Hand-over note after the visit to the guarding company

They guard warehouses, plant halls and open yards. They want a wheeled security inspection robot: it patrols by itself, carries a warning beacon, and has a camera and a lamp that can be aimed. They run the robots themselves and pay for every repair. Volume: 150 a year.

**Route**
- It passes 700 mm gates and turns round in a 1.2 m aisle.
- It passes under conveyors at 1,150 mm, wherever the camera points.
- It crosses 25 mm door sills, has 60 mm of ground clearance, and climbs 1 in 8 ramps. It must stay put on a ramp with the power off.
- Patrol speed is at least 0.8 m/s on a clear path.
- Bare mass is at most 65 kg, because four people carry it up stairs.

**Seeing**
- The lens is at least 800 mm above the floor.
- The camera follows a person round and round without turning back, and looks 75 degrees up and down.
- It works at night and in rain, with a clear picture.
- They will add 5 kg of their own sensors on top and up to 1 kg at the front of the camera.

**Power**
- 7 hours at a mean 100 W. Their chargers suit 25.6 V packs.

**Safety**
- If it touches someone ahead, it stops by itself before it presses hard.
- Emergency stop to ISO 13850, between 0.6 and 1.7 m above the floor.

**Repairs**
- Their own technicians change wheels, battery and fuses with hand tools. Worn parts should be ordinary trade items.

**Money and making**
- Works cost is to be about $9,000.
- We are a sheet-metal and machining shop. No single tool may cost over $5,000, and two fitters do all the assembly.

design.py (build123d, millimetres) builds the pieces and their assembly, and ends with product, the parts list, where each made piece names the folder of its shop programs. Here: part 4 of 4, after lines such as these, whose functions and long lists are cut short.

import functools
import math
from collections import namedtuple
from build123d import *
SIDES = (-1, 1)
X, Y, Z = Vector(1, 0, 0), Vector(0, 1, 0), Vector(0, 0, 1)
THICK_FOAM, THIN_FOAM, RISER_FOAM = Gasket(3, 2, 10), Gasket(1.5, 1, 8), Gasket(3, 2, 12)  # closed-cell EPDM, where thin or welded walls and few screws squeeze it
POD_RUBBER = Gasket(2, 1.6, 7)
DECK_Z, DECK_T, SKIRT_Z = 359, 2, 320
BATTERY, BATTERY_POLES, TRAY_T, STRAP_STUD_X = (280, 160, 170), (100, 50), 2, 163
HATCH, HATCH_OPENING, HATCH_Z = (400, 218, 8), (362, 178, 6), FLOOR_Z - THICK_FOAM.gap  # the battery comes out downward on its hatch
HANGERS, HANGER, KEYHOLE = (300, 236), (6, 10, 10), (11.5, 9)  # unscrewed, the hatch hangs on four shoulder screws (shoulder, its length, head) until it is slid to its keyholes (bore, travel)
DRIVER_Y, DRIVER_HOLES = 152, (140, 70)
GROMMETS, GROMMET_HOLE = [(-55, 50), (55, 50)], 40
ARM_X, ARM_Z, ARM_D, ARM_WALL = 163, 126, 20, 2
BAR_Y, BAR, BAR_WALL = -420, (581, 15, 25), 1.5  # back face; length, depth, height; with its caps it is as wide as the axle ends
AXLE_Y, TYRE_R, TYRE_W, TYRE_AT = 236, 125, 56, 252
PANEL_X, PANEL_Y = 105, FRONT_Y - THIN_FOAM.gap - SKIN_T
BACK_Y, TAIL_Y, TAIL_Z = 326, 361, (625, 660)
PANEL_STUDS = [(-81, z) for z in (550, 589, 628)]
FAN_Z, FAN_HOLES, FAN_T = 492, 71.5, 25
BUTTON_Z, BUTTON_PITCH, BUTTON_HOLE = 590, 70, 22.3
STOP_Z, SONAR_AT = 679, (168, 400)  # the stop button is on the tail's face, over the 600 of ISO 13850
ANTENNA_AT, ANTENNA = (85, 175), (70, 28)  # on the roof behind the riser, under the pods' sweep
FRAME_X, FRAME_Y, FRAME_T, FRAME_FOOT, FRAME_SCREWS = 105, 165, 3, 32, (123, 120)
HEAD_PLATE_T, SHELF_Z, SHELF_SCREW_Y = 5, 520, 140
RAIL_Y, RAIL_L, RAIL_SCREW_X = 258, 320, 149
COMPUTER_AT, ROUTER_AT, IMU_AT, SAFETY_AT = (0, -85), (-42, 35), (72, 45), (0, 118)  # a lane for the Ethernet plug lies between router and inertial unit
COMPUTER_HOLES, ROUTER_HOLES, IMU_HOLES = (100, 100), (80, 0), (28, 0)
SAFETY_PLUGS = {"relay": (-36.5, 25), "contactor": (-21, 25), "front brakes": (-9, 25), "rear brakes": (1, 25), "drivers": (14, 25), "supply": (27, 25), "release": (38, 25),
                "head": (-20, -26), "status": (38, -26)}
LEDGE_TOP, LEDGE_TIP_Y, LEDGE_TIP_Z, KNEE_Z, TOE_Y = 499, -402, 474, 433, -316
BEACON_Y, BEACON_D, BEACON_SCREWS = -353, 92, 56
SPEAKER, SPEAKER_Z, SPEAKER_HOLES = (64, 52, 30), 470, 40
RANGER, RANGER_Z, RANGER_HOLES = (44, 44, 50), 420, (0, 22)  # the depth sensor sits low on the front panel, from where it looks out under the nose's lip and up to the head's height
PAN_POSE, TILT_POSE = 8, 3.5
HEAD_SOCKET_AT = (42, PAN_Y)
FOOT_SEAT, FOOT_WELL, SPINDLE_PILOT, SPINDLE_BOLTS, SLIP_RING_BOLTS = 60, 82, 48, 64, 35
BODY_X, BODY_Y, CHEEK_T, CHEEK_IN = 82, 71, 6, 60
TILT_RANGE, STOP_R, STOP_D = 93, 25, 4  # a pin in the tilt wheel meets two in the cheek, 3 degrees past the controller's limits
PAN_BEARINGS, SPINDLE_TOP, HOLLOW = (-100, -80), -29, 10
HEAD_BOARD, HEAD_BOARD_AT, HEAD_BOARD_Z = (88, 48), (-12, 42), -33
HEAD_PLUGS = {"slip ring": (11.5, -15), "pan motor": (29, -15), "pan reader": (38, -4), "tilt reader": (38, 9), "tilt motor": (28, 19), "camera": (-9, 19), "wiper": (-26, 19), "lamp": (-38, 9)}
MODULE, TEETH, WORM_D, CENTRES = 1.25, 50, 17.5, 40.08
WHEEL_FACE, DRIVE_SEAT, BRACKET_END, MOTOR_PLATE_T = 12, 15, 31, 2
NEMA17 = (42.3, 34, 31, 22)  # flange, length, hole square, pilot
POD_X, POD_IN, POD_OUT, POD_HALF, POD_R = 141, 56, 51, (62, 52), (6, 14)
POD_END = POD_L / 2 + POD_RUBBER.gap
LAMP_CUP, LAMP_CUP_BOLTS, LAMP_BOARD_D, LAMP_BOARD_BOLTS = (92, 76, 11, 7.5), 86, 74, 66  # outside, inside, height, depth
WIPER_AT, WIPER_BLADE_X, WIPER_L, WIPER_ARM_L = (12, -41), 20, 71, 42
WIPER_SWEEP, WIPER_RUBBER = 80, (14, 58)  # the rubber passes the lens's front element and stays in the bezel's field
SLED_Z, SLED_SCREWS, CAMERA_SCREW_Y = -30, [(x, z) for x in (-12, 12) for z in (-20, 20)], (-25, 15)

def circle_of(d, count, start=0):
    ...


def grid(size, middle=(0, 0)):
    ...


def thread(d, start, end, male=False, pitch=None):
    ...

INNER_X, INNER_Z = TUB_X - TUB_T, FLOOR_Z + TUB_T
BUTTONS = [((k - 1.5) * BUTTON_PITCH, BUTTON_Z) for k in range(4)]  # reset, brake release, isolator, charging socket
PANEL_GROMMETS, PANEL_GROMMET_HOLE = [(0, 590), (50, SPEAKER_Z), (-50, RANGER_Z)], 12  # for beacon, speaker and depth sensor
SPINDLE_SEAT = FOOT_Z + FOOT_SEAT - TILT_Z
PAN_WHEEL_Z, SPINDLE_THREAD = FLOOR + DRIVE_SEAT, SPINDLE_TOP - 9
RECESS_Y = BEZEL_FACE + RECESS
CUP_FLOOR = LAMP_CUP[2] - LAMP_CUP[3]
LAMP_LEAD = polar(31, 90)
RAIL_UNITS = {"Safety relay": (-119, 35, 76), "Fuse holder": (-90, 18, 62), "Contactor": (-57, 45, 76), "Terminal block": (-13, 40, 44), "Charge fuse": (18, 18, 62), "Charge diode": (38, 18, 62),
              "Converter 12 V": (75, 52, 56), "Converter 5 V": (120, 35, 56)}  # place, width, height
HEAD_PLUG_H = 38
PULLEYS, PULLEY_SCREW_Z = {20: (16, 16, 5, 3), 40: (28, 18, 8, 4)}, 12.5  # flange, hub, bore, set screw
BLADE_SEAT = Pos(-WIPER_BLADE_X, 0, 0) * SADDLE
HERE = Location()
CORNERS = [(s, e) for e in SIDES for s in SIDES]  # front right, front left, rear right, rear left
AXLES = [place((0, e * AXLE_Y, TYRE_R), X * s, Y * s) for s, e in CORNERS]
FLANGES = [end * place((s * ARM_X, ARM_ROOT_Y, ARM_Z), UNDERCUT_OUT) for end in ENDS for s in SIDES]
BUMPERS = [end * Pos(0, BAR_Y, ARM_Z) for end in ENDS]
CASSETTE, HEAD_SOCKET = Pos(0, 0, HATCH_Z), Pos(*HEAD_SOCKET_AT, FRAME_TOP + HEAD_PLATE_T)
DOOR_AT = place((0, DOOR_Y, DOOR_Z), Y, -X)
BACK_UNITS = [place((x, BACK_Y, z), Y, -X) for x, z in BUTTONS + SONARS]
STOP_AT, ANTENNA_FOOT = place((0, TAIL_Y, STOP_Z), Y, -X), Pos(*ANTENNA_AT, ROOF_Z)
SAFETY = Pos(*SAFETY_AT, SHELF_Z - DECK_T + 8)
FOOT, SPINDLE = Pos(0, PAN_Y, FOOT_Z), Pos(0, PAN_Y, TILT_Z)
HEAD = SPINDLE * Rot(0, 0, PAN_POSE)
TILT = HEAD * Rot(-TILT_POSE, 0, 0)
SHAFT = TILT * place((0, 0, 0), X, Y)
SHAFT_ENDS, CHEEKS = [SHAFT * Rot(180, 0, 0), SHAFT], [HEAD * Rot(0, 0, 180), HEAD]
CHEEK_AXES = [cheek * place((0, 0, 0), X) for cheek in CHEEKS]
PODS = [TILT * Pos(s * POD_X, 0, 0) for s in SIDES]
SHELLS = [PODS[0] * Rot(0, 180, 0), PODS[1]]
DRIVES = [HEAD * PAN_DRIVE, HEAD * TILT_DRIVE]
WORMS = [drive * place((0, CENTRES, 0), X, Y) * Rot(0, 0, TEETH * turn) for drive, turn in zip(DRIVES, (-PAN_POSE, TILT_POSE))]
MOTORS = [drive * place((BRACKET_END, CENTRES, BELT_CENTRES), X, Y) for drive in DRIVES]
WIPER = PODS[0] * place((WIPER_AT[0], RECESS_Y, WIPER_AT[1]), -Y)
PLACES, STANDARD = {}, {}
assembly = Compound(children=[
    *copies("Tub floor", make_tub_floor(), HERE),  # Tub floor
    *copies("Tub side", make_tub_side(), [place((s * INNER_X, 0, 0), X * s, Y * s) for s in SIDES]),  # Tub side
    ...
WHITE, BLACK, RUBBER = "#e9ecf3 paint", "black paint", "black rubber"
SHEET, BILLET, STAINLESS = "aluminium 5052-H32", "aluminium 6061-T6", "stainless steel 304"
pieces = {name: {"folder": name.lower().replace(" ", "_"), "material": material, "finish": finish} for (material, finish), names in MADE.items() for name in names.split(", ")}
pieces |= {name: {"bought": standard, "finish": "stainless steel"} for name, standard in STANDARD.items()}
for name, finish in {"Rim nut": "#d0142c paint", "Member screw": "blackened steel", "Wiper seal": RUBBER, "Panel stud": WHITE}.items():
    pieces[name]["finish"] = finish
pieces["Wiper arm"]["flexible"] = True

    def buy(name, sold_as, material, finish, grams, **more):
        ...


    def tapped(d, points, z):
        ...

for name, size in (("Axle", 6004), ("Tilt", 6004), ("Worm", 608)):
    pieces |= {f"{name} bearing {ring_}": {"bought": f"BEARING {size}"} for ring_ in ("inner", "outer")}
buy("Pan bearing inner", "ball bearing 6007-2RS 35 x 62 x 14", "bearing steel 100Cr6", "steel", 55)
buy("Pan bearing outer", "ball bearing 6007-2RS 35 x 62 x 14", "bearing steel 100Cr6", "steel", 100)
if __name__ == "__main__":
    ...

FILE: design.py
    GEAR_MOTOR = "brushless outer-rotor planetary gear motor 60 mm, 24 V 150 W, 40:1, 75 rpm, 16 N m, with Hall sensors, 1000-line encoder and 0.5 N m spring brake"
    buy("Wheel gearhead", GEAR_MOTOR, "steel", "aluminium", 800)
    buy("Gearhead shaft", GEAR_MOTOR, "steel", "steel", 60)
    buy("Wheel motor", GEAR_MOTOR, "steel", BLACK, 650)
    buy("Wheel brake", GEAR_MOTOR, "steel", "zinc steel", 200)
    buy("Wheel encoder", GEAR_MOTOR, "ABS", "black plastic", 30)
    buy("Rim", "scooter wheel 10 x 2.125, cast four-spoke rim with tyre", "aluminium A356", "#26262b paint", 560)
    buy("Tyre", "scooter wheel 10 x 2.125, cast four-spoke rim with tyre", "rubber", "#15161c rubber", 700)
    buy("Axle key", "parallel key DIN6885 A 5 x 5 x 16", "steel C45", "steel", 3)
    buy("Head key", "parallel key DIN6885 A 6 x 6 x 14", "steel C45", "steel", 3.6)
    buy("Axle circlip", "internal circlip DIN472 42 x 1.75", "spring steel", "blackened steel", 5.4, flexible=True)
    buy("Pan circlip", "internal circlip DIN472 62 x 2", "spring steel", "blackened steel", 11, flexible=True)
    for name in ("Axle seal", "Tilt seal"):
        buy(name, "rotary shaft seal 30 x 47 x 7, type AS, nbr", "rubber", RUBBER, 15.8)
    buy("Neck seal", "axial lip seal 92 x 109 x 4, nbr", "rubber", RUBBER, 7)
    buy("Locknut", "slotted locknut KM4 M20x1", "steel", "steel", 19, threads=[thread(20, (0, 0, 0), (0, 0, 6), pitch=1)])
    buy("Battery", "LiFePO4 battery pack 25.6 V 30 Ah, with protection board, balancer, thermistor and covered terminals", "ABS", "#27479a plastic", 7000)
    buy("Wheel driver", "two-channel brushless motor driver 24 V, 2 x 20 A, CAN, with encoder inputs, brake output, brake chopper, safe torque off and inputs that enable forward and reverse", "aluminium", BLACK, 380)
    buy("Safety edge", "rubber safety edge 25 x 22, 584 long, 12 of overtravel, with 8k2 end resistor and self-adhesive back", "rubber EPDM", "#15161c rubber", 273)
    buy("Deck grommet", "rubber grommet for a 40 mm hole, 40 x 32, 2 mm panel", "rubber", RUBBER, 4)
    buy("Panel grommet", "rubber grommet for a 12 mm hole, 12 x 8, 1.5 mm panel", "rubber", RUBBER, 0.8)
    buy("Bumper grommet", "rubber grommet for a 12 mm hole, 12 x 7, 3 mm panel", "rubber", RUBBER, 0.8)
    buy("Lead bush", "cable bush 8 x 5 x 15, nylon", "PA6", "black plastic", 0.5)
    buy("Computer", "fanless computer 12 V 35 W, with CAN, RS-485, USB, four digital inputs, a switched 12 V output, audio amplifier and two Ethernet ports", "aluminium", "dark grey paint", 950, threads=tapped(4, grid(COMPUTER_HOLES), (0, 8)))
    buy("Router", "Ethernet switch and 4G/WLAN router with GNSS receiver, 12 V 6 W, ports on top", "aluminium", BLACK, 220, threads=tapped(4, grid(ROUTER_HOLES), (0, 8)))
    buy("Inertial unit", "inertial measurement unit 5 V 0.5 W", "aluminium", "#d9701a paint", 45, threads=tapped(4, grid(IMU_HOLES), (0, 8)))
    buy("Mounting rail", "top-hat rail EN 60715 35 x 7.5, 320 long", "steel", "zinc steel", 105)
    buy("Fuse holder", "rail fuse holder with 40 A fuse", "PA6", "light grey plastic", 60)
    buy("Charge fuse", "rail fuse holder with 15 A fuse", "PA6", "light grey plastic", 60)
    buy("Charge diode", "rail ideal diode module 40 V 20 A", "PA6", "grey plastic", 70)
    buy("Safety relay", "rail safety relay 24 V 3 W, category 3, for a two-channel stop button, an interlock and two 8k2 edges, with monitored reset, feedback loop and four safe outputs of 6 A", "PA6", "#e8c11c plastic", 220)
    buy("Contactor", "rail contactor 24 V DC coil 3 W, 50 A, with mirror contact", "PA6", "dark grey plastic", 300)
    buy("Terminal block", "rail distribution terminal block 63 A, with minus bar and six fused ways of 1 to 5 A", "PA6", "#2f62b8 plastic", 90)
    buy("Converter 12 V", "rail DC converter 24 V to 12 V 60 W", "PC", "grey plastic", 210)
    buy("Converter 5 V", "rail DC converter 24 V to 5 V 15 W", "PC", "grey plastic", 110)
    BUSH = [thread(22, (0, 0, -13), (0, 0, -0.5), True, 1.5)]
    STOP = "latching mushroom emergency stop switch for a 22.3 hole, 2 NC contacts, 24 V 3 A"
    buy("Stop button", STOP, "PA6", "#e8c11c plastic", 14, threads=BUSH)
    buy("Stop button head", STOP, "PA6", "red plastic", 14)
    buy("Stop button contacts", STOP, "PA6", "grey plastic", 28)
    buy("Reset button", "push button 22 mm, 1 NO, 24 V 2 A", "PA6", "#2f62b8 plastic", 25, threads=BUSH)
    buy("Release button", "push button 22 mm, 1 NO, 24 V 2 A", "PA6", "black plastic", 25, threads=BUSH)
    buy("Isolator", "battery isolator switch 22 mm, 48 V 50 A", "PA6", "black plastic", 60, threads=BUSH)
    buy("Charging socket", "sealed panel socket 22 mm with its cap, 2 poles of 29 V 20 A and 2 pilot contacts", "brass", "nickel", 45, threads=BUSH)
    buy("Sonar", "sealed ultrasonic range sensor 22 mm, 0.2 to 3 m, RS-485, 12 V 0.5 W", "PBT-GF30", "black plastic", 25, threads=BUSH)
    buy("Antenna", "sealed roof antenna 70 mm for 4G, WLAN and GNSS, with its coaxial leads", "ASA", "black plastic", 140, threads=BUSH)
    buy("Depth sensor", "sealed time-of-flight depth sensor, 45 x 60 degrees, 0.1 to 8 m, USB, 5 V 3 W", "aluminium", BLACK, 130, threads=tapped(4, grid(RANGER_HOLES), (0, 8)))
    buy("Head socket", "keyed circular panel socket 22 mm with its plug, 12 poles, shielded, 3 A", "brass", "nickel", 70, threads=BUSH)
    buy("Fixing ring", "fixing ring M22x1.5", "PA6", "grey plastic", 3, threads=[thread(22, (0, 0, 0), (0, 0, 6), pitch=1.5)])
    buy("Fan", "fan 80 x 25, 24 V 2 W", "PBT-GF30", "black plastic", 80)
    buy("Fan filter", "open-cell filter mat 90 x 84 x 6, with self-adhesive rim", "foam", RUBBER, 1.5)
    buy("Inlet filter", "open-cell filter mat 76 x 38 x 6, with self-adhesive rim", "foam", RUBBER, 0.6)
    buy("Drain valve", "rubber one-way drain grommet for a 12 mm hole, 3 mm panel", "rubber", RUBBER, 1)
    buy("Pod plug", "rubber blanking grommet for a 40 mm hole, 4 mm panel", "rubber", RUBBER, 12)
    buy("Hanger screw", "shoulder screw ISO 7379 6 x 10, M5", STAINLESS, "stainless steel", 6, threads=[thread(5, (0, 0, 0), (0, 0, -9.5), True)])
    buy("Rim seal", "self-adhesive closed-cell foam strip 4 x 3, 2200 long", "foam", RUBBER, 4)
    buy("Skirt spacer", "self-adhesive bevelled washer 14 x 5.5 x 1.8", STAINLESS, "stainless steel", 1.5)
    buy("Lens collar", "self-adhesive foam ring 60 x 44 x 5", "foam", RUBBER, 0.8)
    buy("Cable tie mount", "screw-on cable tie mount M4", "PA6", "white plastic", 1, threads=tapped(4, [(0, 0)], (0, 10)))
    buy("Speaker", "weatherproof loudspeaker 8 ohm 10 W", "ABS", "black plastic", 110, threads=tapped(4, grid((SPEAKER_HOLES, 0)), (0, 8)))
    BEACON_UNIT = "LED warning beacon 92 mm, red, 12 V 3 W"
    buy("Beacon base", BEACON_UNIT, "ABS", "black plastic", 130, threads=tapped(4, circle_of(BEACON_SCREWS, 3, 90), (0, 10)))
    buy("Beacon ring", BEACON_UNIT, "ABS", "chrome", 25)
    buy("Beacon lens", BEACON_UNIT, "PC", "#c4082a plastic", 45)
    buy("Beacon dome", BEACON_UNIT, "PC", "clear", 60)
    buy("Slip ring", "capsule slip ring 22 mm with flange and drive dogs, 12 ways, 2 A, Ethernet", "PC", "black plastic", 25)
    buy("Slip ring rotor", "capsule slip ring 22 mm with flange and drive dogs, 12 ways, 2 A, Ethernet", "PC", "black plastic", 0.5)
    STEPPER = "hybrid stepper motor with rear plug, 42 mm frame, 34 long, 1.3 A, 0.26 N m"
    buy("Stepper", STEPPER, "laminated steel", BLACK, 216, threads=tapped(3, grid((NEMA17[2], NEMA17[2])), (0, -4.5)))
    buy("Stepper shaft", STEPPER, "stainless steel 303", "ground steel", 4)
    for name, teeth, grams in (("Motor pulley", 20, 6), ("Worm pulley", 40, 15)):
        _, hub, bore, d = PULLEYS[teeth]
        buy(name, f"timing pulley GT2, {teeth} teeth, 6 mm belt, bore {bore}", "aluminium 6061", "aluminium", grams, threads=[thread(d, (bore / 2, 0, PULLEY_SCREW_Z), (hub / 2, 0, PULLEY_SCREW_Z))])
    buy("Belt", "timing belt round-tooth 2 mm, 6 wide, endless, 140 long, 70 teeth", "rubber", RUBBER, 1.1, flexible=True)
    buy("Encoder ring", "magnetic encoder ring 41, bore 20, absolute 18 bit", "stainless steel 430", "dark grey steel", 40)
    buy("Encoder reader", "magnetic encoder reader, absolute 18 bit, 5 V", "PBT-GF30", "black plastic", 8)
    buy("Board post", "male-female hexagon standoff M3 x 30 + 6", "brass", "brass", 6, threads=[thread(3, (0, 0, 0), (0, 0, -6), True), thread(3, (0, 0, 30), (0, 0, 22))])
    buy("Camera", "network zoom camera block 1920 x 1080, 30x, 12 V 5 W", "aluminium", "#101218 paint", 300, threads=tapped(3, [(0, y) for y in CAMERA_SCREW_Y], (SLED_Z, SLED_Z + 5)))
    buy("Camera glass", "toughened glass disc 67 x 3", "glass", "clear", 26)
    buy("Lamp glass", "toughened glass disc 80 x 3", "glass", "clear", 38)
    buy("LED lens", "LED lens 23 mm, 15 degrees, silvered", "acrylic", "chrome", 2.5)
    WIPER_UNIT = "planetary gear motor 16 mm, 24 V, 30 rpm, 0.15 N m, with encoder and a Hall park switch on its output"
    buy("Wiper motor", WIPER_UNIT, "steel", "zinc steel", 38, threads=tapped(2, grid((11, 0)), (0, -5.5)))
    buy("Wiper shaft", WIPER_UNIT, "stainless steel 303", "ground steel", 2.5)
    BLADE = "camera wiper blade, 44 mm rubber in a stainless holder"
    buy("Wiper blade", BLADE, "rubber EPDM", RUBBER, 0.3)
    buy("Blade holder", BLADE, STAINLESS, "stainless steel", 2.3, threads=[thread(2, BLADE_SEAT.position, (BLADE_SEAT * Pos(0, 0, -2.9)).position)])
    buy("Shield spacer", "round spacer M4 x 5, bore 4.3, outside 8, nylon", "PA6", "white plastic", 0.2)
    buy("Shield pad", "self-adhesive rubber pad 28 x 12 x 5.5", "rubber EPDM", "light grey rubber", 2)
    buy("Battery pad", "self-adhesive foam pad 30 x 30 x 6", "foam", RUBBER, 0.8)
    buy("Hood seal", "self-adhesive closed-cell foam strip 5 x 1.5, 152 long", "foam", "light grey rubber", 0.2)
    buy("Lamp pad", "insulating thermal pad 74 x 0.5, glass-reinforced", "silicone", "grey rubber", 4)
    for names, gasket, d, grams in (("Hatch, Cabinet", THICK_FOAM, 5, 0.9), ("Door, Panel, Hood", THIN_FOAM, 4, 0.3), ("Pod", POD_RUBBER, 4, 0.3), ("Riser", RISER_FOAM, 6, 1.3)):
        for name in names.split(", "):
            buy(f"{name} spacer", f"spacer ring {gasket.spacer} x {d + 0.3} x {gasket.gap}", STAINLESS, "stainless steel", grams)

    # ------------------------------------------------------------ bodies and joins
    def each(*names):
        return [f"{name}-{k + 1}" for name in names for k in range(len(PLACES[name]))]

    def share(k, of, *names):
        """The copies that belong to the k-th of so many like units."""
        return [copy for name in names for copy in each(name)[k * len(PLACES[name]) // of:(k + 1) * len(PLACES[name]) // of]]

    def where(copy):
        name, _, number = copy.rpartition("-")
        return PLACES[name][int(number) - 1]

    def way_of(frame, way=Z):
        return [round(v, 5) for v in (frame * Pos(way)).position - frame.position]

    def point(frame, *p):
        return [round(v, 3) for v in (frame * Pos(*p)).position]

    def pairs(firsts, seconds, how):
        return [[a, b, how] for a, b in zip(firsts, [b for b in seconds for _ in range(len(firsts) // len(seconds))])]

    WHEEL_NAMES, AXES = ["front right wheel", "front left wheel", "rear right wheel", "rear left wheel"], ["pan", "tilt"]
    bodies = {"chassis": each("Tub floor")}
    bodies |= {name: share(k, 4, "Stub axle", "Axle bearing inner", "Bearing spacer", "Axle key", "Gearhead shaft", "Wheel hub", "Rim", "Tyre", "Rim bolt", "Rim nut", "Wheel washer", "Axle nut") for k, name in enumerate(WHEEL_NAMES)}
    bodies["head"] = each("Head base", "Slip ring rotor", "Pan bearing outer", "Pan circlip", "Worm bracket", "Worm bearing outer", "Motor plate", "Plate screw", "Stepper", "Stepper screw", "Belt", "Encoder reader",
                          "Reader screw", "Bracket screw", "Lead arm", "Lead tube", "Lead arm screw", "Board post", "Head board", "Head board screw", "Head cheek", "Tilt bearing outer", "Tilt seal",
                          "Cheek screw", "Cheek dowel", "Bracket dowel", "Stop pin", "Hood", "Hood spacer", "Hood gasket", "Hood seal", "Purge screw", "Hood screw", "Head cover", "Cover screw")
    bodies["pods"] = ["Worm wheel-2", "Encoder ring-2", *each("Head key")[1:], *each("Locknut")[1:], *each(
        "Tilt shaft", "Tilt spacer", "Tilt bearing inner", "Pod shell", "Pod hub", "Pod hub screw", "Pod gasket", "Pod spacer", "Pod cap", "Cap screw", "Camera sled", "Sled screw", "Camera", "Camera screw", "Camera bezel",
        "Camera glass", "Wiper seal", "Wiper motor", "Wiper motor screw", "Lamp bezel", "Lamp glass", "Lamp cup", "Lamp pad", "Lamp board", "Lamp board screw", "LED lens", "Lamp cup screw", "Bezel screw",
        "Wheel pin", "Pod plug", "Sled gusset", "Lens collar", "Shield spacer", "Shield pad", "Camera shield", "Lamp shield", "Shield screw")]
    for k, axis in enumerate(AXES):
        bodies[f"{axis} worm"] = share(k, 2, "Worm", "Worm bearing inner", "Worm pulley", "Worm pulley screw")
        bodies[f"{axis} rotor"] = share(k, 2, "Stepper shaft", "Motor pulley", "Motor pulley screw")
    bodies["wiper"] = each("Wiper shaft", "Wiper hub", "Wiper crank", "Wiper arm", "Wiper arm screw", "Blade holder", "Wiper blade", "Wiper screw")
    bodies["stop head"] = each("Stop button head")

    member_of = lambda copy: f"Cross member-{1 + (where(copy).position.Y > 0)}"
    side_of = lambda copy: f"Tub side-{1 + (where(copy).position.X > 0)}"
    joins = [  # welds are TIG in aluminium and stainless steel, MAG in the bumper
        *pairs(each("Tub side"), each("Tub floor"), "weld"), ["Battery tray-1", "Battery hatch-1", "weld"], *[[c, side_of(c), "weld"] for c in each("Doubler")],
        *pairs(each("Bumper cap"), each("Bumper bar"), "weld"), *pairs(each("Bumper arm"), each("Bumper bar"), "weld"), *pairs(each("Bumper flange"), each("Bumper arm"), "weld"), *pairs(each("Frame side"), each("Head plate"), "weld"),
        *[[a, b, "weld"] for a in each("Cabinet right", "Cabinet left") for b in each("Cabinet roof", "Cabinet front", "Cabinet back")], *pairs(each("Cabinet front", "Cabinet back"), each("Cabinet roof"), "weld"),
        *pairs(each("Grille right", "Grille left"), each("Beacon shelf"), "weld"), *[[a, b, "weld"] for a in each("Riser tube", "Riser web") for b in each("Riser plate")],
        ["Lead tube-1", "Lead arm-1", "weld"], ["Wiper crank-1", "Wiper hub-1", "weld"], ["Fan cowl-1", "Door-1", "weld"], *pairs(each("Sled gusset"), each("Camera sled"), "weld"),
        *[[c, side_of(c), "press"] for c in each("Tub nut")], *[[c, member_of(c), "press"] for c in each("Member nut", "Frame nut")],
        *[join for firsts, second in ((("Bumper nut", "Hatch nut", "Driver stud"), "Tub floor"), (("Strap stud",), "Battery hatch"), (("Deck nut",), "Deck"), (("Head plate nut",), "Head plate"), (("Shelf nut", "Board standoff"), "Equipment shelf"),
                                      (("Panel nut",), "Cabinet front"), (("Door nut",), "Cabinet back"), (("Roof nut",), "Cabinet roof"), (("Panel stud",), "Front panel"), (("Column nut",), "Beacon shelf"), (("Brow nut",), "Brow"),
                                      (("Axle bearing inner",), "Stub axle"), (("Fan stud",), "Door"), (("Axle seal",), "Axle housing"),
                                      (("Cheek dowel",), "Head base"), (("Pan bearing outer",), "Head base"), (("Tilt bearing inner",), "Tilt shaft"), (("Tilt bearing outer",), "Head cheek"),
                                      (("Tilt seal",), "Head cheek"), (("Worm bearing inner",), "Worm"), (("Bracket dowel",), "Worm bracket"))
          for join in pairs(each(*firsts), each(second), "press")],
        *pairs(each("Stop pin"), ["Head cheek-2"], "press"), ["Wheel pin-1", "Worm wheel-2", "press"],
        *pairs(each("Worm bearing outer"), each("Worm bracket"), "glue"),  # with a retaining compound that lets them out again
        *[join for first, second in (("Safety edge", "Bumper bar"), ("Skirt spacer", "Tub side"), ("Rim seal", "Deck"), ("Cabinet gasket", "Deck"), ("Door gasket", "Cabinet back"), ("Panel gasket", "Cabinet front"), ("Neck seal", "Foot"),
                                     ("Hatch gasket", "Battery hatch"), ("Battery pad", "Battery"), ("Hood gasket", "Hood"), ("Hood seal", "Head base"),
                                     ("Fan filter", "Door"), ("Inlet filter", "Front panel"), ("Camera glass", "Camera bezel"), ("Lamp glass", "Lamp bezel"), ("LED lens", "Lamp board"), ("Lens collar", "Camera glass"), ("Shield pad", "Pod shell"))
          for join in pairs(each(first), each(second), "glue")],
        *pairs(each(*RAIL_UNITS), each("Mounting rail"), "snap")]

    # ------------------------------------------------------------ order of assembly
    def put(names, way=None, travel=40):
        return {"put": names, **({"from": list(way), "travel": travel} if way is not None else {})}

    def fit(names, travel=40, way=Z):
        """Each copy comes along that axis of its own; those that come the same way share a step."""
        ways = {}
        for copy in names:
            ways.setdefault(tuple(way_of(where(copy), way)), []).append(copy)
        return [put(some, toward, travel) for toward, some in ways.items()]

    def lead_in(names, frame, *moves):
        return {"put": names, "path": [way_of(frame, move) for move in moves]}

    def group(name, *steps):
        return {"group": name, "steps": [s for step in steps for s in (step if isinstance(step, list) else [step])]}

    def bearing(name, k):
        return [f"{name} bearing inner-{k}", f"{name} bearing outer-{k}"]

    def wheel_unit(k):
        own, axle, out = functools.partial(share, k, 4), AXLES[k], way_of(AXLES[k])
        return [
            group(f"drive {k + 1}", put(own("Axle housing")), fit(own("Wheel gearhead", "Gearhead shaft", "Wheel motor", "Wheel brake", "Wheel encoder"), 30, -Z), fit(own("Gearhead screw"), 140)),
            lead_in([f"@drive {k + 1}"], axle, Z * -31, Y * 320), *fit(own("Housing screw")),
            group(f"axle {k + 1}", put(own("Stub axle")), put(bearing("Axle", 2 * k + 1), out, 120), put(own("Bearing spacer", "Outer spacer"), out, 110), put(bearing("Axle", 2 * k + 2), out, 90), fit(own("Axle key"), 15, X)),
            put([f"@axle {k + 1}"], out, 90), put(own("Axle circlip"), out, 80), put(own("Axle seal"), out, 80),
            group(f"wheel {k + 1}", put(own("Rim", "Tyre")), fit(own("Wheel hub"), 40, -Z), fit(own("Rim bolt")), fit(own("Rim nut"))),
            put([f"@wheel {k + 1}"], out, 80), put(own("Wheel washer"), out), put(own("Axle nut"), out)]

    def worm_drive(k):
        own, end = functools.partial(share, k, 2), way_of(WORMS[k])
        return [
            group(f"{AXES[k]} worm", put(own("Worm")), put(bearing("Worm", 2 * k + 1), way_of(WORMS[k], -Z), 15), put(bearing("Worm", 2 * k + 2), end)),
            group(f"{AXES[k]} drive", put(own("Worm bracket")), put([f"@{AXES[k]} worm"], end, 80), put(own("Motor plate"), end), fit(own("Plate screw")),
                  fit(own("Stepper", "Stepper shaft"), 30, -Z), fit(own("Stepper screw")), put(own("Motor pulley", "Worm pulley"), end), {"put": own("Belt"), "in_place": "wound"},  # the endless belt goes on with its pulleys
                  fit(own("Motor pulley screw"), 8), fit(own("Worm pulley screw"), 8), fit(own("Encoder reader")), fit(own("Reader screw"))),
            lead_in([f"@{AXES[k]} drive"], DRIVES[k], Y * 12, Z * 70 if k == 0 else Y * 80), *fit(own("Bracket dowel"), 45), *fit(own("Bracket screw"), 14)]

    def cheek(k):
        out = way_of(CHEEK_AXES[k])
        plate = [group("left cheek", put(["Head cheek-2"]), fit(each("Stop pin"), 15)), put(["@left cheek"], out, 60)] if k else [put(["Head cheek-1"], out, 60)]
        return [*plate, put(bearing("Tilt", k + 1), out, 60), lead_in([f"Head key-{2 + 2 * k}"], SHAFT_ENDS[k], X * 5, Z * 40), put(share(k, 2, "Tilt seal"), out)]

    def pod(k):
        own = functools.partial(share, k, 2)
        return [group(f"pod {k + 1}", put(own("Pod shell")), lead_in(own("Pod hub"), SHELLS[k], X * 20, Y * 130), fit(own("Pod hub screw"))),
                put([f"@pod {k + 1}"], way_of(SHAFT_ENDS[k])), put([f"Locknut-{k + 2}"], way_of(SHAFT_ENDS[k]), 110), *fit(own("Pod plug"), 15),
                put(own("Pod gasket")[:1], way_of(TILT, -Y)), put(own("Pod gasket")[1:], way_of(TILT, Y)), *fit(own("Pod spacer"), 10)]

    def bumper_unit(k):
        own = functools.partial(share, k, 2)
        return [group(f"bumper {k + 1}", put(own("Bumper bar")), fit(own("Bumper cap")), put(own("Bumper arm"), way_of(BUMPERS[k], Y)), fit(own("Bumper flange"), 20, -Z), fit(own("Lead bush")),
                      put(own("Safety edge"), way_of(BUMPERS[k], -Y))),
                lead_in([f"@bumper {k + 1}"], FLANGES[2 * k + 1], Z * 40), *fit(own("Bumper screw"), 14)]

    AHEAD, BEHIND, LEFT = way_of(TILT, -Y), way_of(TILT, Y), way_of(SHAFT)
    order = group(
        "robot",
        put(each("Tub floor")), fit(each("Tub side")), fit(each("Doubler"), 20, -Z), fit(each("Tub nut", "Bumper nut", "Hatch nut"), 10), fit(each("Driver stud"), 20, -Z), fit(each("Hanger screw"), 15),
        *[wheel_unit(k) for k in range(4)],

        fit(each("Wheel driver"), 300), fit(each("Driver nut")),
        *[[group(f"member {k}", put([name]), fit([c for c in each("Member nut", "Frame nut") if member_of(c) == name], 10)), put([f"@member {k}"], Z, 90)] for k, name in enumerate(each("Cross member"), 1)],
        fit(each("Member screw")), fit(each("Handle")), fit(each("Handle backing")), [lead_in(share(k, 4, "Handle screw"), HERE, X * (-150 * s), Z * 80) for k, (s, _) in enumerate(CORNERS)],
        fit(each("Bumper grommet")), *[bumper_unit(k) for k in range(2)],
        fit(each("Skirt spacer"), 10), group("deck", put(each("Deck")), fit(each("Rim seal"), 50, -Z), fit(each("Deck nut"), 10), fit(each("Deck grommet"))), put(["@deck"], Z, 60), fit(each("Skirt screw")),
        group("frame", put(each("Head plate")), put(each("Frame side"), -Z), fit(each("Head plate nut"), 10), fit(each("Head socket")), fit(each("Fixing ring")[-1:])), put(["@frame"], Z), fit(each("Frame screw")),
        group("shelf", put(each("Equipment shelf")), fit(each("Shelf nut"), 10), fit(each("Board standoff"), 15, -Z), fit(each("Computer", "Router", "Inertial unit")), fit(each("Unit screw")), fit(each("Safety board")), fit(each("Safety board screw"))),
        put(["@shelf"], Y, 340), fit(each("Shelf screw")), fit(each("Mounting rail")), fit(each("Rail screw")), *[fit(each(name)) for name in RAIL_UNITS], put(each("Cabinet gasket"), Z, 400), fit(each("Cabinet spacer"), 10),
        group("cabinet", put(each("Cabinet roof")), put(each("Cabinet right"), -X), put(each("Cabinet left"), X), put(each("Cabinet front"), -Y), lead_in(each("Cabinet back"), HERE, Z * -10, Y * 60), fit(each("Panel nut", "Door nut", "Roof nut"), 10), fit(each("Roof screw")),
              fit(each("Stop button", "Stop button head")), fit(each("Reset button", "Release button", "Isolator", "Charging socket", "Sonar", "Antenna"), 50), fit(each("Fixing ring")[:-1], 50), lead_in(each("Stop button contacts"), HERE, Y * -90, Z * -360)),
        put(["@cabinet"], Z, 400), fit(each("Cabinet screw")), put(each("Door gasket"), Y), fit(each("Door spacer"), 10),
        group("door", put(each("Door")), fit(each("Fan stud"), 40, -Z), fit(each("Fan cowl")), lead_in(each("Fan filter"), DOOR_AT, Z * 5, Y * -130), fit(each("Fan")), fit(each("Fan nut"))), put(["@door"], Y), fit(each("Door screw")),
        put(each("Panel gasket"), -Y), fit(each("Panel spacer"), 10),
        group("brow", put(each("Brow")), fit(each("Brow nut"), 10)),
        group("nose", put(each("Beacon shelf")), put(each("Grille right"), -X), put(each("Grille left"), X), fit(each("Column nut"), 10), put(each("Beacon base", "Beacon ring", "Beacon lens", "Beacon dome"), Z),
              fit(each("Beacon screw"), 14), put(each("Nose right"), -X), put(each("Nose left"), X), fit(each("Column screw"), 12), put(["@brow"], Z), fit(each("Brow screw")[:4])),
        group("front", put(each("Front panel")), fit(each("Panel stud"), 15, -Z), fit(each("Cable tie mount", "Panel grommet", "Inlet filter", "Speaker", "Depth sensor")), fit(each("Speaker screw", "Sensor screw")), put(["@nose"], -Y, 60), fit(each("Brow screw")[4:])),
        put(["@front"], -Y), fit(each("Panel screw"), 14),
        group("riser", put(["Riser plate-1"]), fit(each("Riser tube")), put(each("Riser web"), Z), fit(["Riser plate-2"])),
        fit(["Riser gasket-1"], 50), fit(each("Riser spacer")[:4], 10), put(["@riser"], Z, 50), fit(["Riser gasket-2"]), fit(each("Riser spacer")[4:], 10),
        [lead_in([c], HERE, Z * 17, Y * math.copysign(40, where(c).position.Y)) for c in each("Riser screw")],
        group("base", put(each("Head base")), put(bearing("Pan", 2), -Z, 50), put(each("Pan spacer"), -Z), put(bearing("Pan", 1), -Z), put(each("Pan circlip"), -Z), fit(each("Cheek dowel"), 15)),
        group("lead", put(each("Lead arm")), put(each("Lead tube"), -Z)),
        group("tilt axis", put(each("Tilt shaft")), put(["Encoder ring-2"], LEFT, 90), fit(["Head key-3"], 15, X), put(["Worm wheel-2"], LEFT, 90), fit(each("Wheel pin"), 25), put(each("Tilt spacer"), LEFT, 60), cheek(1), worm_drive(1), cheek(0)),
        group("sled", put(each("Camera sled")), put(each("Sled gusset"), way_of(TILT), 60)),
        group("camera", put(["Pod cap-1"]), put(["@sled"], AHEAD), fit(each("Sled screw")), fit(each("Camera")), fit(each("Camera screw"))),
        group("wiper", put(each("Wiper hub")), fit(each("Wiper crank"), 10, -Z), fit(each("Wiper arm"), 10), fit(each("Blade holder", "Wiper blade"), 10, -Z), fit(each("Wiper arm screw"), 10)),
        group("window", put(each("Camera bezel")), fit(each("Camera glass")), fit(each("Lens collar"), 15), fit(each("Wiper seal"), 10, -Z), fit(each("Wiper motor", "Wiper shaft"), 30, -Z), fit(each("Wiper motor screw")), put(["@wiper"], AHEAD), fit(each("Wiper screw"), 8)),
        group("light", put(each("Lamp cup")), fit(each("Lamp pad")), fit(each("Lamp board")), fit(each("Lamp board screw")), fit(each("LED lens"))),
        group("lamp", put(each("Lamp bezel")), fit(each("Lamp glass")), put(["@light"], BEHIND), fit(each("Lamp cup screw"))),
        group("hood", put(each("Hood")), fit(each("Hood gasket"), 10, X)),
        group("foot", put(each("Foot")), fit(each("Neck seal"))),
        group("head", put(each("Pan spindle")), fit(each("Slip ring", "Slip ring rotor"), 40, -Z), fit(each("Slip ring screw")),
              put(["@base"], Z, 90), fit(each("Pan washer"), 50), lead_in(["Head key-1"], SPINDLE, X * 8, Z * 40), fit(["Worm wheel-1"], 50), fit(["Encoder ring-1"]), fit(["Locknut-1"]), worm_drive(0),
              put(["@lead"], Z, 110), fit(each("Lead arm screw")), fit(each("Board post")), fit(each("Head board")), fit(each("Head board screw")),
              put(["@tilt axis"], Z, 100), fit(each("Cheek screw"), 20), fit(each("Hood seal", "Hood spacer"), 10), put(["@hood"], Z, 150), fit(each("Hood screw", "Purge screw")), fit(each("Head cover"), 30, -Y), fit(each("Cover screw")),
              pod(0), pod(1), put(["@camera", "Pod cap-2"], BEHIND, 200), fit(each("Cap screw")), put(["@window", "@lamp"], AHEAD, 60), fit(each("Bezel screw")),
              fit(each("Shield pad")), fit(each("Shield spacer")), put(each("Camera shield", "Lamp shield"), way_of(TILT), 120), fit(each("Shield screw")), put(["@foot"], -Z, 90), fit(each("Spindle screw"), 70)),
        put(["@head"], Z), [lead_in([c], HERE, Z * 27, Y * math.copysign(120, where(c).position.Y)) for c in each("Foot screw")],
        [lead_in([c], HERE, Z * -12, Y * math.copysign(40, where(c).position.Y)) for c in each("Foot nut")],
        group("battery", put(each("Battery hatch")), fit(each("Battery tray")), fit(each("Strap stud"), 20, -Z), fit(each("Hatch gasket", "Drain valve")), fit(each("Hatch spacer"), 10),
              fit(each("Battery")), fit(each("Battery pad")), fit(each("Battery strap"), 200), fit(each("Strap nut"))),
        lead_in(["@battery"], HERE, Z * -2.5, X * KEYHOLE[1], Z * -190), fit(each("Hatch screw"), 14))["steps"]  # with the robot on trestles

    # 25.6 V, 40 A: battery > fuse > isolator > terminal block, in 6 mm2, with loops that let the battery down through its hatch. Each thin lead has a fused way.
    # Charging, 29 V, 10 A: socket > diode > charge fuse > the main fuse's output, so it works with the isolator off and the socket's pins are dead; minus goes to the terminal block.
    # Stop circuit, 25.6 V, 4 A: terminal block > safety board > safety relay, which watches the stop button's two contacts, the end resistors of both edges and the charging plug's pilot.
    #   It takes a reset only as the button is let go, and only while the contactor's mirror contact shows it open. Its four outputs go back to the safety board:
    #   RUN falls with the stop button. It feeds the steppers, the wiper and, through a relay that the drivers work, the four brakes, which never hang on the drive rail.
    #   ENABLE falls with RUN or the charging plug. It frees the drivers' safe torque off, precharges their rail through 10 ohm, and then closes the contactor.
    #   AHEAD falls while the front edge is pressed: the drivers stop, will only back away, and go on by themselves when it is free.
    #   ASTERN does the same for the tail's edge, and leaves only the way ahead. Optocouplers tell the computer of rail and edges.
    #   While the release button is held, the brakes open and the robot can be pushed; with a flat battery, the charger or a booster on the socket feeds them.
    # 25.6 V drive rail, 28 A at rated torque, which the drivers limit to 40 A: terminal block > contactor > two wheel drivers, in 4 mm2. Each driver has, for each of its two wheels,
    #   a motor cable (phases and Hall sensors) and an encoder lead. The computer commands both by CAN: 1 m/s only while the depth sensor shows 1.5 m free, else 0.1 m/s,
    #   from which it stops in 6.5 of the edge's 12 mm of overtravel. It backs and turns at 0.1 m/s, watched by the two sonars and the tail's edge.
    # Head, 25.6 V: 1 A from the terminal block and 1.5 A from RUN, each fused at 2 A > head socket > slip ring > head board, with RS-485 from the computer and Ethernet from the router. On RUN the board has
    #   a driver for each stepper and a bridge for the wiper; on the other rail, inputs for the encoder readers and the park switch, a switch for the lamp, and 12 V, 1 A for the camera.
    # 12 V, 5 A: converter > computer and router, whose coaxial leads go to the antenna; the computer feeds and reads depth sensor and sonars, drives the speaker and switches the beacon.
    # 5 V, 3 A: converter > inertial unit. The fan runs off the terminal block.
    # The units in the cabinet's skin are wired on the bench, with tails that reach the rail's terminals through the door. The slip ring's contacts are clipped into their plug after threading.
    def stretch(body, frame, d, corners):
        """Points and directions along straight runs, their corners rounded to more than three diameters."""
        corners = [Vector(p) for p in corners]
        ways = [(b - a).normalized() for a, b in zip(corners, corners[1:])]
        stations = [(corners[0], ways[0])]
        for corner, before, after in zip(corners[1:], ways, ways[1:]):
            tangent = 3.2 * d * math.tan(math.radians(before.get_angle(after) / 2))
            stations += [(corner - before * tangent, before), (corner + after * tangent, after)]
        return [[body, point(frame, *p), way_of(frame, way)] for p, way in [*stations, (corners[-1], ways[-1])]]

    def cable(d, *corners, finish=RUBBER):
        return {"d": d, "finish": finish, "through": stretch("chassis", HERE, d, corners)}

    def head_lead(d, plug, height, *corners, pods=()):
        """Up from its plug on the head board; a lead for the pods goes on in a free loop."""
        x, y = (a + b for a, b in zip(HEAD_BOARD_AT, HEAD_PLUGS[plug]))
        first = stretch("head", HEAD, d, [(x, y, HEAD_BOARD_Z + 1.6), (x, y, height), *corners])
        return {"d": d, "finish": RUBBER, "through": first + (stretch("pods", TILT, d, pods) if pods else [])}

    def safety_lead(plug, height, *corners, d=4):
        x, y, z = point(SAFETY, *SAFETY_PLUGS[plug], 1.6)
        return cable(d, (x, y, z), (x, y, height), *corners)

    def behind_shelf(plug, low):
        return [(SAFETY_AT[0] + SAFETY_PLUGS[plug][0], FRAME_Y + 10, z) for z in (555, low)]

    def on_top(name, x, y, height):
        """Down onto a rail unit, or onto its shoulder."""
        at, _, top = RAIL_UNITS[name]
        return [(at + x, RAIL_Y + y, height), (at + x, RAIL_Y + y, DECK_Z + top - 18 * (abs(y) > 23))]

    def in_front(name, x, z):
        return [(RAIL_UNITS[name][0] + x, RAIL_Y - y, DECK_Z + z) for y in (68, 42)]

    def through_deck(s, x, y, low, high):
        return [(s * (GROMMETS[1][0] + x), GROMMETS[1][1] + y, z) for z in (low, high)]

    def from_driver(x, e, height):
        return [(x, e * (DRIVER_Y + 34), z) for z in (INNER_Z + 18, height)]

    def from_pole(s):
        x, y = BATTERY_POLES
        return [(s * x, y, HATCH_Z + TRAY_T + BATTERY[2] + 10), (s * x, y, 300), (s * x, -60, 300), (s * (GROMMETS[1][0] + 7), -60, 300)]

    def at_computer(x, z, s):
        return [(x, COMPUTER_AT[1] + s * y, z) for y in (88, 63)]

    def on_router(x, y, height):
        return [(ROUTER_AT[0] + x, ROUTER_AT[1] + y, z) for z in (height, SHELF_Z + 28)]

    def on_brake(s, e, y, height):
        return [(s * 36, e * (AXLE_Y + y), z) for z in (height, TYRE_R + 22.5)]

    def at_back(k, behind, y=240, x=0, z=0):
        """Into the k-th unit of the cabinet's back, from the front."""
        at, _, height = BACK_UNITS[k].position
        return [(at + x, y, height + z), (at + x, BACK_Y - behind, height + z)]

    def at_head_socket(x, y, height):
        return [point(HEAD_SOCKET, x, y, z) for z in (height, -24)]

    RED, BLUE, BLOCK, RELAY = "red plastic", "#2f62b8 plastic", "Terminal block", "Safety relay"
    RESET, RELEASE, ISOLATOR, CHARGER = range(4)
    cables = [
        cable(5, *from_pole(-1), *through_deck(-1, 7, 0, 300, DECK_Z + 26), *in_front("Fuse holder", 0, 26), finish=RED),
        cable(5, *from_pole(1), *through_deck(1, 7, 0, 300, DECK_Z + 20), *in_front(BLOCK, 14, 20)),
        cable(5, *on_top("Fuse holder", 0, 30, 470)[::-1], (BUTTONS[ISOLATOR][0] - 4, 225, 470), *at_back(ISOLATOR, 40, 225, -4), finish=RED),
        cable(5, *on_top(BLOCK, 14, -32, 455)[::-1], (BUTTONS[ISOLATOR][0] + 4, 240, 455), *at_back(ISOLATOR, 40, 240, 4), finish=RED),
        cable(5, *on_top(BLOCK, -14, 30, 445)[::-1], *on_top("Contactor", -8, 30, 445), finish=RED),
        cable(3.5, *at_back(CHARGER, 24, 280, 4)[::-1], (BUTTONS[CHARGER][0] + 4, 280, 432), *on_top(BLOCK, 14, 22, 432)),
        cable(3.5, *at_back(CHARGER, 24, 250, -4)[::-1], (BUTTONS[CHARGER][0] - 4, 250, 460), *on_top("Charge diode", 6, -2, 460), finish=RED),
        cable(3.5, *on_top("Charge diode", 3, -32, 428)[::-1], *on_top("Charge fuse", -3, -32, 428), finish=RED),
        cable(3.5, *on_top("Charge fuse", 0, 38, 428)[::-1], *on_top("Fuse holder", 0, 38, 428), finish=RED),
        *[cable(4.5, *from_driver(-52, e, 290), *through_deck(-1, -3, 8 * e, 290, 400 + 5 * e), *in_front("Contactor", 9 * e, 41 + 5 * e), finish=RED) for e in SIDES],
        *[cable(4.5, *from_driver(52, e, 290), *through_deck(1, -3, 8 * e, 290, 420 + 5 * e), *on_top(BLOCK, -4 * e, -32, 420 + 5 * e)) for e in SIDES],
        *[cable(d, *from_driver(s * plug, e, 185), (s * x, e * AXLE_Y, 185), (s * x, e * AXLE_Y, TYRE_R + r)) for s, e in CORNERS for d, plug, x, r in ((6, 40, 59, 36), (4, 12, 20, 20))],
        cable(4, *[(x, e * (DRIVER_Y + 34), INNER_Z + 14) for x, e in ((56, -1), (190, -1), (190, 1), (56, 1))], finish=BLUE),
        cable(4, *from_driver(0, -1, 305), *through_deck(1, -11, 0, 305, 440), (40, COMPUTER_AT[1] - 88, 440), *at_computer(40, 535, -1), finish=BLUE),
        cable(4, *on_top(RELAY, 10, -18, 455)[::-1], (-70, 185, 455), *through_deck(1, 4, -11, 315, 455)[::-1], (ARM_X, -290, 315),
              *[point(FLANGES[1], 0, 0, z) for z in (-25, 4)], (ARM_X, BAR_Y + 40, ARM_Z), (ARM_X, BAR_Y - BAR[1] - 8, ARM_Z)),
        cable(4, *in_front(RELAY, 0, 46)[::-1], (-88, 180, 405), *through_deck(-1, 12, -5, 315, 405)[::-1], (-ARM_X, 290, 315),
              *[point(FLANGES[3], 0, 0, z) for z in (-25, 4)], (-ARM_X, -BAR_Y - 40, ARM_Z), (-ARM_X, BAR[1] + 8 - BAR_Y, ARM_Z)),
        cable(4, *[point(STOP_AT, 0, 0, z) for z in (-47, -90)], *on_top(RELAY, -8, 13, STOP_Z)), cable(3, *at_back(RESET, 36, RAIL_Y + 12)[::-1], on_top(RELAY, 14, 12, 0)[1]),
        cable(3, *at_back(CHARGER, 24, 262, 0, 6)[::-1], (BUTTONS[CHARGER][0], 262, 620), *on_top(RELAY, 2, 4, 620)), cable(3, *on_top(RELAY, 10, -4, 452)[::-1], *on_top("Contactor", -12, -4, 452)),
        safety_lead("relay", 565, *on_top(RELAY, -4, -14, 565), d=5), safety_lead("contactor", 572, *on_top("Contactor", 0, -8, 572)), safety_lead("supply", 565, *on_top(BLOCK, 0, -8, 565)),
        safety_lead("release", BUTTON_Z, *at_back(RELEASE, 36), d=3), safety_lead("status", 560, *at_computer(38, 560, 1)), safety_lead("head", point(HEAD_SOCKET, 0, 0, -64)[2], *at_head_socket(-3, -5, -64), d=3),
        safety_lead("drivers", 555, *behind_shelf("drivers", 465), *through_deck(-1, -11, 0, 310, 465)[::-1], *from_driver(-24, 1, 310)[::-1]), cable(4, *from_driver(24, 1, 280), *from_driver(24, -1, 280)[::-1]),
        *[safety_lead(plug, 555, *behind_shelf(plug, 480 + 5 * e), *through_deck(-1, 4, 11 * e, 320, 480 + 5 * e)[::-1], *on_brake(-1, e, -4, 320), d=3) for plug, e in zip(("front brakes", "rear brakes"), SIDES)],
        *[cable(3, *on_brake(-1, e, 5, 175)[::-1], *on_brake(1, e, 5, 175)) for e in SIDES],
        cable(4, *on_top(BLOCK, 12, 4, 438)[::-1], *on_top("Converter 12 V", -4, 4, 438)), cable(4, *on_top(BLOCK, 6, 14, 446)[::-1], *on_top("Converter 5 V", 0, 14, 446)),
        cable(3, (-40, BACK_Y - 14, FAN_Z), (-60, BACK_Y - 14, FAN_Z), (-60, RAIL_Y + 8, FAN_Z), *on_top(BLOCK, -12, 8, FAN_Z)),
        cable(5, *on_top("Converter 12 V", 8, -14, 490)[::-1], (83, 185, 490), (83, 185, 550), *at_computer(66, 550, 1)),
        cable(4, *on_top("Converter 12 V", -12, -14, 500)[::-1], (-80, 185, 500), (-80, 185, 580), *on_router(-38, 20, 580)),
        cable(3, *on_top("Converter 5 V", 0, -14, 508)[::-1], (70, 175, 508), (70, 175, 532), (70, IMU_AT[1] + 21, 532)),
        cable(3, (IMU_AT[0] - 8, IMU_AT[1] - 21, 530), at_computer(IMU_AT[0] - 8, 530, 1)[1]),
        cable(5, at_computer(28, 535, 1)[1], (28, ROUTER_AT[1], 535), (28, ROUTER_AT[1], 595), *on_router(30, 0, 595), finish=BLUE),
        cable(6, point(ANTENNA_FOOT, 0, 0, -18), (*ANTENNA_AT, 610), *on_router(-15, 20, 610)),
        *[cable(3, *at_back(k, 30, 198)[::-1], (s * 93, 198, SONAR_AT[1]), (s * 93, 198, 558), *at_computer(s * 56, 558, 1)) for k, s in enumerate(SIDES, len(BUTTONS))],
        cable(4, *[(x, PANEL_Y - 17, RANGER_Z) for x in (-RANGER[0] / 2, PANEL_GROMMETS[2][0])], (PANEL_GROMMETS[2][0], COMPUTER_AT[1] - 88, RANGER_Z), *at_computer(PANEL_GROMMETS[2][0], 535, -1)),
        cable(4, (0, BEACON_Y + BEACON_D / 2 - 8, LEDGE_TOP + 6), (0, -290, LEDGE_TOP + 6), (-20, -268, LEDGE_TOP + 14), (-22, -262, 560), (0, -240, PANEL_GROMMETS[0][1]), *[(x, PANEL_Y + 14, z) for x, z in (PANEL_GROMMETS[0], PANEL_STUDS[1], PANEL_STUDS[0])],
              *at_computer(-50, PANEL_STUDS[0][1], -1)),  # tied to the mounts behind the front panel
        cable(4, *[(x, PANEL_Y - 17, SPEAKER_Z) for x in (SPEAKER[0] / 2, PANEL_GROMMETS[1][0])], (PANEL_GROMMETS[1][0], COMPUTER_AT[1] - 88, SPEAKER_Z), *at_computer(PANEL_GROMMETS[1][0], 535, -1)),
        cable(4, *on_top(BLOCK, -10, -16, 640)[::-1], *at_head_socket(3, -5, -57)), cable(3, *at_computer(4, 562, 1)[::-1], *at_head_socket(4, 4, -70), finish=BLUE),
        cable(5, *on_router(0, 0, 600)[::-1], *at_head_socket(-5, 2, -45), finish=BLUE),
        cable(5, point(HEAD_SOCKET, 0, 0, HEAD_PLUG_H), *[point(FOOT, *p) for p in ((HEAD_SOCKET_AT[0], 0, 35), (20, -40, 35), (-35, -35, 18), (-45, 0, -10), (0, 0, -10), (0, 0, FOOT_SEAT - 31))]),
        head_lead(4, "slip ring", -13.5, (0, 0, -13.5), (0, 0, SPINDLE_SEAT + 9)),
        head_lead(3, "pan motor", -18, (22, -12, -18), (22, -CENTRES, -11.5), (7, -CENTRES, -11.5)), head_lead(3, "tilt motor", CENTRES, (5.5, 30, CENTRES), (5.5, 7, CENTRES)),
        head_lead(2, "pan reader", -22, (28.5, -CENTRES, -22), (28.5, -CENTRES, PAN_WHEEL_Z + DRIVE_SEAT + 4)), head_lead(2, "tilt reader", 10, (18, 28.5, CENTRES), (CHEEK_IN - 2 * DRIVE_SEAT - 4, 28.5, CENTRES)),
        head_lead(4, "camera", 20, pods=[(-24, 18, -2), (-24, 0, -2), (-111, 0, -2), (-111, 50, 0), (-POD_X, 50, 0), (-POD_X, 28, 0)]),
        head_lead(2.5, "wiper", 20, pods=[(-32, 18, 2), (-32, 0, 2), (-110, 0, 2), (-110, 0, WIPER_AT[1] - 5), *[(WIPER_AT[0] - POD_X, y, WIPER_AT[1] - 5) for y in (0, 44 - POD_END)]]),
        head_lead(3, "lamp", 20, pods=[(-38, 18, 0), (-38, 0, 0), (118, 0, 0), (POD_X, -40, LAMP_LEAD[1]), (POD_X, LAMP_CUP[2] - CUP_FLOOR - POD_END, LAMP_LEAD[1])])]

    def hinge(name, base, frame, way=Z, moves=None, z=0, **more):
        return {"name": name, "type": "hinge", "on": base, "moves": moves or name, "at": point(frame, 0, 0, z), "axis": way_of(frame, way), **more}

    product = {
        "name": "Wheeled security inspection robot",
        "yearly": 150,
        "pieces": pieces,
        "bodies": bodies,
        "joins": joins,
        "joints": [*[hinge(name, "chassis", axle, Z * s, z=TYRE_AT) for name, axle, (s, _) in zip(WHEEL_NAMES, AXLES, CORNERS)],
                   hinge("pan", "chassis", SPINDLE, moves="head", z=PAN_BEARINGS[1]),
                   hinge("tilt", "head", HEAD, -X, "pods", range=[s * TILT_RANGE - TILT_POSE for s in SIDES]),
                   *[hinge(f"{axis} worm", "head", worm) for axis, worm in zip(AXES, WORMS)], *[hinge(f"{axis} rotor", "head", motor) for axis, motor in zip(AXES, MOTORS)],
                   hinge("wiper", "pods", WIPER, range=[0, WIPER_SWEEP]),
                   {"name": "stop button", "type": "slide", "on": "chassis", "moves": "stop head", "at": point(STOP_AT, 0, 0, 39), "axis": [0, -1, 0], "range": [0, 5]}],
        "stops": [{"joint": "tilt", "at": s * TILT_RANGE - TILT_POSE, "between": ["Wheel pin-1", pin]} for s, pin in zip(SIDES, each("Stop pin")[::-1])],
        "couples": [*[{"follows": f"{axis} worm", "drive": axis, "ratio": s * TEETH, "between": [f"Worm-{k}", f"Worm wheel-{k}"]} for k, (axis, s) in enumerate(zip(AXES, SIDES), 1)],
                    *[{"follows": f"{axis} rotor", "drive": f"{axis} worm", "between": [f"Motor pulley-{k}", f"Worm pulley-{k}"], "belt": f"Belt-{k}"} for k, axis in enumerate(AXES, 1)]],
        # Wheels: 0.48 N m x 40 x 0.85. Pan and tilt: a third (running) or half (peak) of 0.26 N m x 2 x 50 x 0.35; the worms lock themselves.
        "drives": [*[{"joint": name, "by": share(k, 4, "Wheel gearhead", "Gearhead shaft"), "rated": 16, "peak": 32, "speed": 450, "brake": True} for k, name in enumerate(WHEEL_NAMES)],
                   *[{"joint": axis, "by": share(k, 2, "Stepper", "Stepper shaft"), "rated": 3, "peak": 4.5, "speed": speed} for k, (axis, speed) in enumerate(zip(AXES, (30, 40)))],
                   {"joint": "wiper", "by": each("Wiper motor", "Wiper shaft"), "rated": 0.15, "peak": 0.4, "speed": 180}],
        "tools": [{"on": "Camera bezel-1", "at": point(PODS[0], 0, RECESS_Y, 0), "payload_kg": 1}],
        "rolls": {"along": [0, -1, 0], "wheels": [[name, f"Tyre-{k}"] for k, name in enumerate(WHEEL_NAMES, 1)]},
        "carries": [{"on": ["Cabinet roof-1"], "newtons": 50}],
        "cables": cables,
        "order": order,
        "show": [{"move": {"roll": 500}, "seconds": 1.5}, {"move": {"pan": -70, "tilt": -25}, "seconds": 1.2}, {"light": True, "seconds": 0.3}, {"move": {"pan": 120, "tilt": 65}, "seconds": 1.8},
                 {"move": {"pan": 0, "tilt": 0, "wiper": WIPER_SWEEP}, "seconds": 1.2}, {"move": {"wiper": 0, "roll": 0}, "seconds": 1.2}],
        "spec": {"grams": 62000, "volts": 25.6, "watts": 100, "run_hours": 7},
    }
